**Quick change tool holder for turning and facing, BXA size**

**Who and why**
- Turners on small lathes (250 to 380 mm swing) lose time re-setting tool height at every tool change. They want each tool kept in its own holder, ready to drop on the post.

**Must fit**
- BXA posts, wedge and piston types. Holder dovetail: 60° flanks, 35.8 mm mouth, 45.5 mm across the floor between the flanks produced, 10.6 mm deep. Pistons push on the middle of the floor.
- The post's flat top may serve as height reference. Anything resting there must reach at least 4 mm past the dovetail floor.
- Square tool shanks from 6.35 to 16 mm, pointing out of either end.
- Reground tools with only 35 mm of shank left inside the holder.

**Height**
- At least 15 mm of adjustment, set by hand to 0.05 mm.
- Returns to within 0.05 mm after remounting.

**Loads and duty**
- 1,500 N cutting force downward and 600 N feed force, across the tool in turning and along it in facing. Both act at the tip, 25 mm beyond the holder.
- No yielding and no tool slip at 1.5 times these.
- 50,000 changes on the post.
- Coolant, chips and bare hands: no rust in an oiled workshop, no sharp edges.
- Ordinary metric keys and spanners only.

**Size and mass, without tool**
- At most 100 mm along the tool, 40 mm front to back, 90 mm high.
- At most 0.8 kg, for one-handed changes.

**Business**
- 8,000 a year.
- Factory cost €14 or less, complete.

**Design reasoning**

Sizes are in mm.

**What the cut and the clamp ask**

1. *Cutting load.* The tip stands 25 beyond a body about 89 long, so 1,500 N acts 69.5 from the middle of the dovetail: 1,500 × 0.0695 = 104 N m. I size for 2,250 N and 900 N, which is 1.5 times the brief.
2. *Clamping load.* An M8 screw at 8 N m gives 8 / (0.2 × 0.008) = 5,000 N dry. Oiled, the factor falls to about 0.115 and the force rises to 8,700 N. Clamping loads the body harder than cutting does.

**Where the tool sits**

3. *One block, slot in front, dovetail behind.* The clamping force closes through the shank, lower lip, web, upper lip and screw threads, so the body itself has no joint to loosen. Slot and dovetail are open at both ends, so tools point either way and cutters run straight through.
4. *Slot 17.5 high and 12.7 deep.* A 16 shank has 1.5 of headroom and stands 3.3 out of the front. A slot 16 deep would support it fully, but in the same block only 3.25 would remain in front of the dovetail's ground track. Two dry screws would then bend that web to 10,000 × 11.5 / (45.5 × 3.25² / 6), about 1,440 MPa, and it would yield. A thicker block would cure that, at the price of more steel and a tool further from the post. At 12.7 deep, less 0.4 for the front chamfer, over three quarters of the largest shank still rests on the lip.
5. *Web 6.55 at its thinnest.* The two inner screws stand in front of it. Dry, bending is 10,000 × 9.9 / (45.5 × 6.55² / 6) = 304 MPa and direct pull adds 34. Oiled, the total is about 590 MPa. That rules out mild steel. 42CrMo4 hardened to 35 to 45 HRC yields at about 900 MPa or more. That covers the plain web, but the notch at its R0.5 slot roots roughly doubles the stress, to nearly 1,200 MPa. The softer bodies would yield there, so the roots need a larger radius or the web more thickness.
6. *Lips 12 below and 14.95 above.* With four oiled screws the lower lip bends to 34,800 × 6.6 / (88.9 × 12² / 6) = 108 MPa. The upper lip is thicker because it holds all the threads.
7. *Body 88.9 × 30 × 44.45.* A block of the same depth, 100 long and 50 high, would weigh about 0.79 kg and bring the whole holder to 0.9 kg, so mass sets the size before the room does.

**Four screws for long and short shanks**

8. *Screws 38 and 76 apart.* From either end, two screws stand 6.5 and 25.5 in, so a stub with 35 inside gets both. About the lip's end they hold down with 5,000 × (0.006 + 0.025) = 155 N m, against 2,250 × 0.025 = 56 N m from the cut. With friction of 0.12 on two faces they resist 2 × 0.12 × 10,000 = 2,400 N along the shank, against 900 N.
9. *Axes 6.1 behind the front, so 6.6 from the slot's wall.* This lies between the centres of the smallest shank (3.2) and the largest (8). The small end pays for it, as the check shows.
10. *ISO 4028 M8 × 30, dog point.* The 5.5 point keeps a spread tip away from the thread. With a 16 shank, 11.4 of thread is still engaged; with the point drawn up to the slot's roof, about 10.

**Carrying the height with the holder**

11. *A nut on a stud, landing on the post's top.* Packing under the tool is the cheap alternative. For 15 of adjustment above a 16 shank it needs a slot at least 31 high, and packing has to be found for each tool. A nut that stays on the holder keeps the setting.
12. *Stud M10 × 1, standing 35.* The fine pitch makes 0.05 an 18° turn; the coarse 1.5 pitch would make it 12°. The stud is 10.4 behind the front, which leaves 3.85 of steel between its thread and the dovetail's ground track.
13. *A blind stud hole.* The slot lies below, so the hole stops at 13, leaving 1.95. It is tapped 11.5 deep. The stud enters 10 and tightens in the tap's run-out, 3 clear of the thin floor.
14. *Height nut 29 across, 6 thick.* Its rim reaches 5.5 past the dovetail floor, and 4.8 of that is flat under the chamfer. It passes the inner clamp screws with 1.0 to spare.
15. *A lock nut, with a wave washer between.* A single stiff nut would hold its place but fight the fingers. The washer must press harder than holder and tool weigh together, about 10 N, or jamming the nuts can shift the height by the thread's play. One 0.2 thick and 1.2 high, pressed to 0.9, would give only 4 N. Here it is 0.4 thick and, pressed from 0.8 to 0.6, parts the nuts with an estimated 22 N, which also puts a drag on them while setting. Then 10 N m on the lock nut flattens the washer and jams the nuts with 10 / (0.2 × 0.010) = 5,000 N dry, or about 8,700 N oiled.

**Gripping both kinds of post**

16. *Flanks and back faces are ground.* A wedge post pulls the back faces against itself; a piston post pushes on the floor until the flanks bind. A groove 1.2 wide under each flank lets the wheel's edge run out.
17. *A track 32 wide and 0.15 deep along the floor.* Only the strip under the piston is ground. It is narrower than the 35.8 mouth, so the wheel enters through the mouth.

**Making 8,000 a year**

- **Body:** sawn from 50 × 35 flat bar, milled, drilled and tapped in four set-ups, tumbled, hardened, ground and blackened. Bar for one body weighs about 1.2 kg, and half becomes chips. A forging would save some of that steel but need dies, and the same faces would still be ground. The cost aim decides for bar.
- **Slot:** left as milled, with R0.5 roots. Height is set after the tool is clamped, so grinding the slot would add cost for nothing.
- **Height nut:** turned, knurled, tapped and parted from 11SMnPb30 free-cutting bar, faced on its second side, then blackened.
- **Bought:** four clamp screws and the DIN 913 M10 × 1 × 45 stud, all 45H alloy steel; an ISO 8673 M10 × 1 lock nut, zinc plated; a spring steel wave washer 11 × 15 × 0.4, 0.8 high when free.
- **Packing strip:** cut from 3.5 steel sheet, 6 high and 88 long, tumbled and blackened. It is packed loose and not modelled.

**Putting it together**

1. Clean the five tapped holes.
2. Put thread locker on the stud and drive it in by its socket.
3. Run the height nut down, drop the washer on, then run the lock nut down until the washer is pressed.
4. Screw in the clamp screws from above, points down.
5. Try the holder on a master post, oil it and box it with its packing strip.

**Check against the brief**

- **BXA dovetail:** met in nominal size, 60°, 35.8, 45.5 and 10.6 (10.75 in the track). Grip on real wedge and piston posts is to be tested.
- **Reach over the post:** met, 4.8 of flat face.
- **Shanks 6.35 to 16:** met, below 10 with the packing strip. Against the wall, a 6.35 shank would take only 2.5 of each 5.5 point. With the 3.5 strip behind it, it lies 3.5 to 9.85 from the wall and takes the whole point, which spans 3.85 to 9.35. Only the shank keeps the strip in place, so it comes loose with the tool.
- **35 stub:** met, two screws.
- **15 of adjustment:** met, 19 with both nuts fully engaged and the washer springing.
- **Setting and return to 0.05:** to be tested. The height nut may follow the lock nut as it tightens and must be held by its knurl. The washer's 22 N outweighs holder and tool, about 10 N, and so takes up the thread's play before the nuts jam, though it stiffens them. For that the lock nut must follow the height nut and keep the washer pressed by at least 0.1.
- **No yielding at 1.5 times:** not met. By calculation, clamping with oiled screws alone overloads the slot roots of the softer bodies (item 5), so their radius or the web must be resized before release, then roots and flanks tested. Beside the dovetail, the downward force bends the body to 2,250 × 46 / 5,970 = 17 MPa and the feed force adds 900 × 46 / 1,900 = 22 MPa.
- **No slip:** along the shank, 2,400 N against 900 N by calculation. Across it, a 35 stub is held about the lip's end by 0.12 × (155 + 155 − 56) = 30 N m against 900 × 0.025 = 22 N m. The friction is to be tested.
- **50,000 changes:** to be tested; hardening and ground faces serve it.
- **Rust and edges:** edges met, the block's outer ones chamfered 1 and the slot's 0.4. Without a chamfer, the slot's two long front edges would be sharpened again when the front is ground after tumbling, and could cut a turner's hand. Both are therefore chamfered in milling, deeper than the grinding takes off, so that 0.4 is left. Black oxide needs its oil film; rust is to be tested.
- **Ordinary tools:** met, 4 and 5 keys and a 16 ring spanner. With a 16 shank the screws stand 13.6 proud, so with the nuts at their lowest an open spanner gets only the top 1.2 of the lock nut.
- **Size:** met, 88.9 × 34.1 × 79.5.
- **Mass:** met, about 0.70 kg, or 0.71 with the packing strip.
- **€14:** not costed; the body's machining, hardening and grinding and the bought parts must be priced before release. Bar stock, the unground slot, free-cutting steel and standard fasteners serve it.

Two more trade-offs remain. Nothing stops the nuts or clamp screws from coming off upward, which makes them easy to replace and easy to lose. The washer springs through only 0.4, because flattening already stresses it to an estimated 1,090 MPa at its bore. One as thick but 1.2 high would reach twice that, beyond what spring steel recovers from. The set of the low one is to be tested.

design.py (build123d, millimetres) builds the pieces and their assembly, and ends with product, the parts list, where each made piece names the folder of its shop programs. Its other words: bodies: what moves as one, the first standing still; joins: how the copies of a body hold; joints: a tree, each at 0 in the pose drawn; after: joints that move first; holds_by: the pair that keeps a setting, or hand, or load; flexible: thin and springy; stops: copies that meet at the end of a range; order: each copy with the way it comes from, and how far; show: about six seconds of the product at work; comes_out: pulls right out; bends: pressed aside as the other moves; part_of: the larger machine; yearly: how many are made in a year; spec: the ratings, loads, sizes and flows of such a product.

FILE: design.py
"""Quick change turning and facing holder, size BXA, No. 1."""

from math import cos, radians, sin, tan

from build123d import *


# Body: the front face is x = 0, the dovetail opens toward -x, the length lies along y
LENGTH, THICK, HEIGHT = 88.9, 30, 44.45
CHAMFER = 1
SLOT_FLOOR, SLOT_HEIGHT, SLOT_DEPTH = 12, 17.5, 12.7  # for square shanks of 1/4 to 5/8 inch
SLOT_ROOF = SLOT_FLOOR + SLOT_HEIGHT
SLOT_RADIUS, SLOT_CHAMFER = 0.5, 0.4
DOVE_WIDTH, DOVE_DEPTH, DOVE_ANGLE = 45.5, 10.6, 60  # BXA holder dovetail, at its floor
DOVE_MOUTH = 35.8
RELIEF_SPAN, RELIEF_WIDTH = DOVE_WIDTH + 1, 1.2  # the wheel's run-out under each flank
TRACK_WIDTH, TRACK_DEPTH = 32, 0.15  # ground along the floor, where a post's piston bears
DOVE_FLOOR = THICK - DOVE_DEPTH  # behind the front face, as are the next three
DOVE_LIP = DOVE_FLOOR + (DOVE_WIDTH - DOVE_MOUTH) / 2 * tan(radians(DOVE_ANGLE))
SCREW_SETBACK, STUD_SETBACK = 6.1, 10.4
INNER_SPAN, OUTER_SPAN = 38, 76
SCREW_YS = (-OUTER_SPAN / 2, -INNER_SPAN / 2, INNER_SPAN / 2, OUTER_SPAN / 2)
COUNTERSINK = 0.3  # a side, on top of the body and on both faces of each nut
STUD_HOLE_DEPTH, STUD_TAP_DEPTH = 13, 11.5  # blind, with a flat floor

# Clamp screw: ISO 4028 M8 x 30
SCREW_D, SCREW_PITCH, SCREW_LENGTH = 8, 1.25, 30
DOG_D, DOG_LENGTH = 5.5, 4
SCREW_CHAMFER = 0.7  # on screws and stud
SCREW_KEY = 4  # ISO 2936 hexagon key
SOCKET_DEPTH = 5  # in screws and stud

# Stud: DIN 913 set screw with fine thread, M10 x 1 x 45
STUD_D, STUD_PITCH, STUD_LENGTH = 10, 1, 45
STUD_CORE = STUD_D - STUD_PITCH
STUD_KEY = 5  # ISO 2936 hexagon key
STUD_SUNK = 10  # it tightens in the tap's run-out, clear of the hole's floor

# Height nut, with a diamond knurl
NUT_D, NUT_HEIGHT, NUT_CHAMFER = 29, 6, 0.7
KNURL_TEETH, KNURL_ANGLE, KNURL_DEPTH = 60, 30, 0.3

# Wave washer: it keeps a light drag on the nuts until they are jammed
WASHER_D, WASHER_THICK, WAVES = 15, 0.4, 2
WASHER_BORE = 11
WASHER_FREE, WASHER_FITTED = 0.8, 0.6

# Lock nut: ISO 8673 M10 x 1
LOCK_FLATS, LOCK_HEIGHT, LOCK_BEVEL = 16, 8.4, 30

# Settings
SCREW_GAPS = (0, 2, 0.5, 1.5)  # each point above the slot's floor
NUT_GAP = 0.5  # the height nut above the body
LOCK_TURN = 40
STUD_Z = HEIGHT - STUD_SUNK
NUT_Z = HEIGHT + NUT_GAP
WASHER_Z = NUT_Z + NUT_HEIGHT
LOCK_Z = WASHER_Z + WASHER_FITTED
LOCK_TAKE_UP = WASHER_FITTED - WASHER_THICK  # until the washer is flat and the nuts jam
NUT_TRAVEL = STUD_LENGTH - STUD_SUNK  # until the height nut is off the stud
SCREW_TRAVEL = HEIGHT - SLOT_FLOOR  # until a screw is out of the body
SHOW_SHANK, SHOW_LIFT = 12, 10
TOOL_SHANK, TOOL_OVERHANG = 16, 25  # the largest tool
TOOL_TIP = [TOOL_SHANK - SLOT_DEPTH, -LENGTH / 2 - TOOL_OVERHANG, SLOT_FLOOR + TOOL_SHANK]
CLAMPS = [(n, y, gap) for n, (y, gap) in enumerate(zip(SCREW_YS, SCREW_GAPS), 1)]


def make_body():
    side = [(0, LENGTH / 2), (-THICK, LENGTH / 2), (-THICK, DOVE_MOUTH / 2),
            (-DOVE_LIP, DOVE_MOUTH / 2), (-DOVE_FLOOR, DOVE_WIDTH / 2)]
    with BuildPart() as body:
        # Block with the dovetail, chamfered round top and bottom
        with BuildSketch() as plan:
            Polygon(*side, *[(x, -y) for x, y in reversed(side)], align=None)
        extrude(amount=HEIGHT)
        chamfer(body.edges().filter_by(Plane.XY), CHAMFER)
        # Upright chamfers at the corners and the dovetail's lips
        with BuildSketch() as trimmed:
            add(plan.sketch)
            corners = trimmed.vertices().group_by(Axis.X)
            chamfer(corners[0] + corners[-1], CHAMFER)
        extrude(amount=HEIGHT, mode=Mode.INTERSECT)
        # Relief grooves in the dovetail's corners, and the track in its floor
        with BuildSketch():
            with Locations((-DOVE_FLOOR - RELIEF_WIDTH / 2, 0)):
                Rectangle(RELIEF_WIDTH, RELIEF_SPAN)
            with Locations((-DOVE_FLOOR, 0)):
                Rectangle(2 * TRACK_DEPTH, TRACK_WIDTH)
        extrude(amount=HEIGHT, mode=Mode.SUBTRACT)
        # Tool slot, chamfered at both ends
        with BuildSketch(Plane.XZ):
            with Locations((0, SLOT_FLOOR + SLOT_HEIGHT / 2)):
                RectangleRounded(2 * SLOT_DEPTH, SLOT_HEIGHT, SLOT_RADIUS)
        extrude(amount=LENGTH / 2, both=True, mode=Mode.SUBTRACT)
        rim = body.edges().filter_by_position(Axis.Z, SLOT_FLOOR, SLOT_ROOF)
        rim = rim.filter_by_position(Axis.X, -THICK / 2, 0).group_by(Axis.Y)
        chamfer(rim[0] + rim[-1], SLOT_CHAMFER)
        # Chamfers along the slot's front edges, as left after grinding
        with BuildSketch(Plane.XZ):
            Polygon((-SLOT_CHAMFER, SLOT_FLOOR), (SLOT_CHAMFER, SLOT_FLOOR - 2 * SLOT_CHAMFER),
                    (SLOT_CHAMFER, SLOT_ROOF + 2 * SLOT_CHAMFER), (-SLOT_CHAMFER, SLOT_ROOF), align=None)
        extrude(amount=LENGTH / 2, both=True, mode=Mode.SUBTRACT)
        # Tapped holes
        with Locations(*[(-SCREW_SETBACK, y, HEIGHT) for y in SCREW_YS]):
            CounterSinkHole(SCREW_D / 2, SCREW_D / 2 + COUNTERSINK, HEIGHT - SLOT_ROOF, 90)
        with Locations((-STUD_SETBACK, 0, HEIGHT)):
            CounterSinkHole(STUD_D / 2, STUD_D / 2 + COUNTERSINK, STUD_TAP_DEPTH, 90)
            Hole(STUD_CORE / 2, STUD_HOLE_DEPTH)
    return body.part


def set_screw(d, length, key, dog=0):
    """Headless screw with a hexagon socket, standing on its flat or dog point."""
    with BuildPart() as screw:
        with BuildSketch(Plane.XY.offset(dog)):
            Circle(d / 2)
        extrude(amount=length - dog)
        chamfer(screw.edges().filter_by(GeomType.CIRCLE), SCREW_CHAMFER)
        if dog:
            with BuildSketch():
                Circle(DOG_D / 2)
            extrude(amount=dog)
        with BuildSketch(Plane.XY.offset(length)):
            RegularPolygon(key / 2, 6, major_radius=False)
        extrude(amount=-SOCKET_DEPTH, mode=Mode.SUBTRACT)
    return screw.part


def make_stud():
    return set_screw(STUD_D, STUD_LENGTH, STUD_KEY)


def make_clamp_screw():
    return set_screw(SCREW_D, SCREW_LENGTH, SCREW_KEY, DOG_LENGTH)


def make_height_nut():
    with BuildPart() as nut:
        with BuildSketch():
            Circle(NUT_D / 2)
            Circle(STUD_D / 2, mode=Mode.SUBTRACT)
        extrude(amount=NUT_HEIGHT)
        chamfer(nut.edges().filter_by(GeomType.CIRCLE).group_by(SortBy.RADIUS)[-1], NUT_CHAMFER)
        chamfer(nut.edges().filter_by(GeomType.CIRCLE).group_by(SortBy.RADIUS)[0], COUNTERSINK)
        # Knurl: helical V grooves of both hands, drawn straight
        for lean in (KNURL_ANGLE, -KNURL_ANGLE):
            across = Plane(Pos(NUT_D / 2, 0, NUT_HEIGHT / 2) * Rot(X=lean))
            with BuildSketch(across, mode=Mode.PRIVATE) as vee:
                RegularPolygon(KNURL_DEPTH, 4)
            groove = extrude(vee.sketch, NUT_HEIGHT, both=True, mode=Mode.PRIVATE)
            with PolarLocations(0, KNURL_TEETH):
                add(groove, mode=Mode.SUBTRACT)
    return nut.part


def make_wave_washer():
    # Drawn at its free height: what stands into the lock nut is its preload
    rise = (WASHER_FREE - WASHER_THICK) / 2
    angles = [radians(a) for a in range(0, 360, 10)]
    with BuildPart() as washer:
        with BuildLine(mode=Mode.PRIVATE):
            rims = [Spline([(r * cos(a), r * sin(a), rise * (1 + cos(WAVES * a))) for a in angles], periodic=True)
                    for r in (WASHER_BORE / 2, WASHER_D / 2)]
        wave = Face.make_surface_from_curves(*[rim.edge() for rim in rims])
        add(Solid.extrude(wave, (0, 0, WASHER_THICK)))
    return washer.part


def make_lock_nut():
    inner, outer = LOCK_FLATS / 2, LOCK_FLATS / 2 + 2
    drop = (outer - inner) * tan(radians(LOCK_BEVEL))
    with BuildPart() as nut:
        with BuildSketch():
            RegularPolygon(LOCK_FLATS / 2, 6, major_radius=False)
            Circle(STUD_D / 2, mode=Mode.SUBTRACT)
        extrude(amount=LOCK_HEIGHT)
        chamfer(nut.edges().filter_by(GeomType.CIRCLE), COUNTERSINK)
        # Bevelled corners
        with BuildSketch(Plane.XZ):
            Polygon((inner, 0), (outer, 0), (outer, drop), align=None)
            Polygon((inner, LOCK_HEIGHT), (outer, LOCK_HEIGHT - drop), (outer, LOCK_HEIGHT), align=None)
        revolve(axis=Axis.Z, mode=Mode.SUBTRACT)
    return nut.part


def turn(travel, pitch):
    """Degrees that carry a screw or nut so far."""
    return round(360 * travel / pitch)


def thread(male, d, pitch, start, end, x=0, y=0):
    return {"male": male, "d": d, "pitch": pitch, "from": [x, y, start], "to": [x, y, end]}


if __name__ == "__main__":
    clamp_screw = make_clamp_screw()
    assembly = Compound(children=[
        Location() * make_body(),  # Body-1
        Location((-STUD_SETBACK, 0, STUD_Z)) * make_stud(),  # Stud-1
        Location((-STUD_SETBACK, 0, NUT_Z)) * make_height_nut(),  # Height nut-1
        Location((-STUD_SETBACK, 0, WASHER_Z), LOCK_TURN) * make_wave_washer(),  # Wave washer-1
        Location((-STUD_SETBACK, 0, LOCK_Z), LOCK_TURN) * make_lock_nut(),  # Lock nut-1
        *[Location((-SCREW_SETBACK, y, SLOT_FLOOR + gap)) * clamp_screw for _, y, gap in CLAMPS],  # Clamp screw
    ])

product = {
    "name": "Quick change turning and facing holder, BXA No. 1",
    "yearly": 8000,
    "part_of": "lathe quick change tool post",
    "pieces": {
        "Body": {"folder": "body", "material": "alloy steel 42CrMo4", "finish": "blackened steel",
                 "threads": [thread(False, STUD_D, STUD_PITCH, HEIGHT, HEIGHT - STUD_TAP_DEPTH, -STUD_SETBACK),
                             *[thread(False, SCREW_D, SCREW_PITCH, HEIGHT, SLOT_ROOF, -SCREW_SETBACK, y)
                               for y in SCREW_YS]]},
        "Stud": {"bought": "DIN913 M10x1x45 flat point socket set screw, 45H", "material": "alloy steel 42CrMo4",
                 "finish": "blackened steel", "threads": [thread(True, STUD_D, STUD_PITCH, 0, STUD_LENGTH)]},
        "Height nut": {"folder": "height_nut", "material": "free-cutting steel 11SMnPb30", "finish": "blackened steel",
                       "threads": [thread(False, STUD_D, STUD_PITCH, 0, NUT_HEIGHT)]},
        "Wave washer": {"bought": "wave spring washer M10, 11 x 15 x 0.4, 0.8 high", "material": "spring steel",
                        "finish": "blackened steel", "flexible": True},
        "Lock nut": {"bought": "ISO8673 M10x1 hexagon nut, class 8", "material": "steel C45", "finish": "zinc steel",
                     "threads": [thread(False, STUD_D, STUD_PITCH, 0, LOCK_HEIGHT)]},
        "Clamp screw": {"bought": "ISO4028 M8x30 dog point socket set screw, 45H", "material": "alloy steel 42CrMo4",
                        "finish": "blackened steel",
                        "threads": [thread(True, SCREW_D, SCREW_PITCH, DOG_LENGTH, SCREW_LENGTH)]},
    },
    "bodies": {
        "body": ["Body-1", "Stud-1"],
        "height nut": ["Height nut-1", "Wave washer-1"],  # the washer only lies on the nut, free to turn
        "lock nut": ["Lock nut-1"],
        **{f"screw {n}": [f"Clamp screw-{n}"] for n, _, _ in CLAMPS},
    },
    "joins": [["Stud-1", "Body-1", "glue"]],  # thread locker
    "joints": [
        {"name": "lock", "type": "screw", "on": "body", "moves": "lock nut",
         "at": [-STUD_SETBACK, 0, LOCK_Z], "axis": [0, 0, 1], "pitch": STUD_PITCH,
         "range": [turn(-LOCK_TAKE_UP, STUD_PITCH), turn(NUT_TRAVEL, STUD_PITCH)],
         "comes_out": True, "holds_by": ["Height nut-1", "Lock nut-1"]},
        # The nuts jam each other through the washer; the lock nut need only run ahead, not come off
        {"name": "height", "type": "screw", "on": "body", "moves": "height nut",
         "at": [-STUD_SETBACK, 0, NUT_Z], "axis": [0, 0, 1], "pitch": STUD_PITCH,
         "range": [turn(-NUT_GAP, STUD_PITCH), turn(NUT_TRAVEL, STUD_PITCH)],
         "after": {"lock": turn(NUT_TRAVEL, STUD_PITCH)},
         "comes_out": True, "holds_by": ["Lock nut-1", "Height nut-1"]},
        *[{"name": f"clamp {n}", "type": "screw", "on": "body", "moves": f"screw {n}",
           "at": [-SCREW_SETBACK, y, HEIGHT], "axis": [0, 0, 1], "pitch": SCREW_PITCH,
           "range": [turn(-gap, SCREW_PITCH), turn(SCREW_TRAVEL - gap, SCREW_PITCH)], "comes_out": True}
          for n, y, gap in CLAMPS],
    ],
    "stops": [
        {"joint": "lock", "at": turn(-LOCK_TAKE_UP, STUD_PITCH), "between": ["Lock nut-1", "Wave washer-1"]},
        {"joint": "height", "at": turn(-NUT_GAP, STUD_PITCH), "between": ["Height nut-1", "Body-1"]},
        *[{"joint": f"clamp {n}", "at": turn(-gap, SCREW_PITCH), "between": [f"Clamp screw-{n}", "Body-1"]}
          for n, _, gap in CLAMPS],
    ],
    "bends": [["Wave washer-1", "Lock nut-1"]],
    "order": [
        {"put": ["Body-1"]},
        {"put": ["Stud-1"], "from": [0, 0, 1], "travel": STUD_SUNK + 5},
        {"put": ["Height nut-1"], "from": [0, 0, 1], "travel": STUD_LENGTH},
        {"put": ["Wave washer-1"], "from": [0, 0, 1], "travel": STUD_LENGTH},
        {"put": ["Lock nut-1"], "from": [0, 0, 1], "travel": STUD_LENGTH},
        {"put": [f"Clamp screw-{n}" for n, _, _ in CLAMPS], "from": [0, 0, 1], "travel": SCREW_LENGTH + 5},
    ],
    "show": [
        {"move": {f"clamp {n}": turn(SLOT_HEIGHT - gap, SCREW_PITCH) for n, _, gap in CLAMPS}, "seconds": 1.5},
        {"move": {f"clamp {n}": turn(SHOW_SHANK - gap, SCREW_PITCH) for n, _, gap in CLAMPS}, "seconds": 1},
        {"move": {"lock": turn(SHOW_LIFT + 5, STUD_PITCH)}, "seconds": 1.3},
        {"move": {"height": turn(SHOW_LIFT, STUD_PITCH)}, "seconds": 1.4},
        {"move": {"lock": turn(SHOW_LIFT - LOCK_TAKE_UP, STUD_PITCH)}, "seconds": 0.8},
    ],
    "spec": {
        "size": [LENGTH, THICK - STUD_SETBACK + NUT_D / 2, STUD_Z + STUD_LENGTH],
        "grams": 700,
        "mates": [["Body-1", "BXA holder"]],
        # The height nut bears on the post and lifts holder and tool, so far with both nuts wholly on the stud
        "work": [{"drive": "height", "by": "finger", "out": "height", "travel": 18, "newtons": 9}],
        # Cutting and feed force at the tool's tip; key and spanner torque
        "loads": [{"on": "Body-1", "newtons": 1500, "way": [0, 0, -1], "at": TOOL_TIP},
                  {"on": "Body-1", "newtons": 600, "way": [-1, 0, 0], "at": TOOL_TIP},
                  {"joint": "clamp 1", "newton_metres": 8}, {"joint": "lock", "newton_metres": 10}],
    },
}
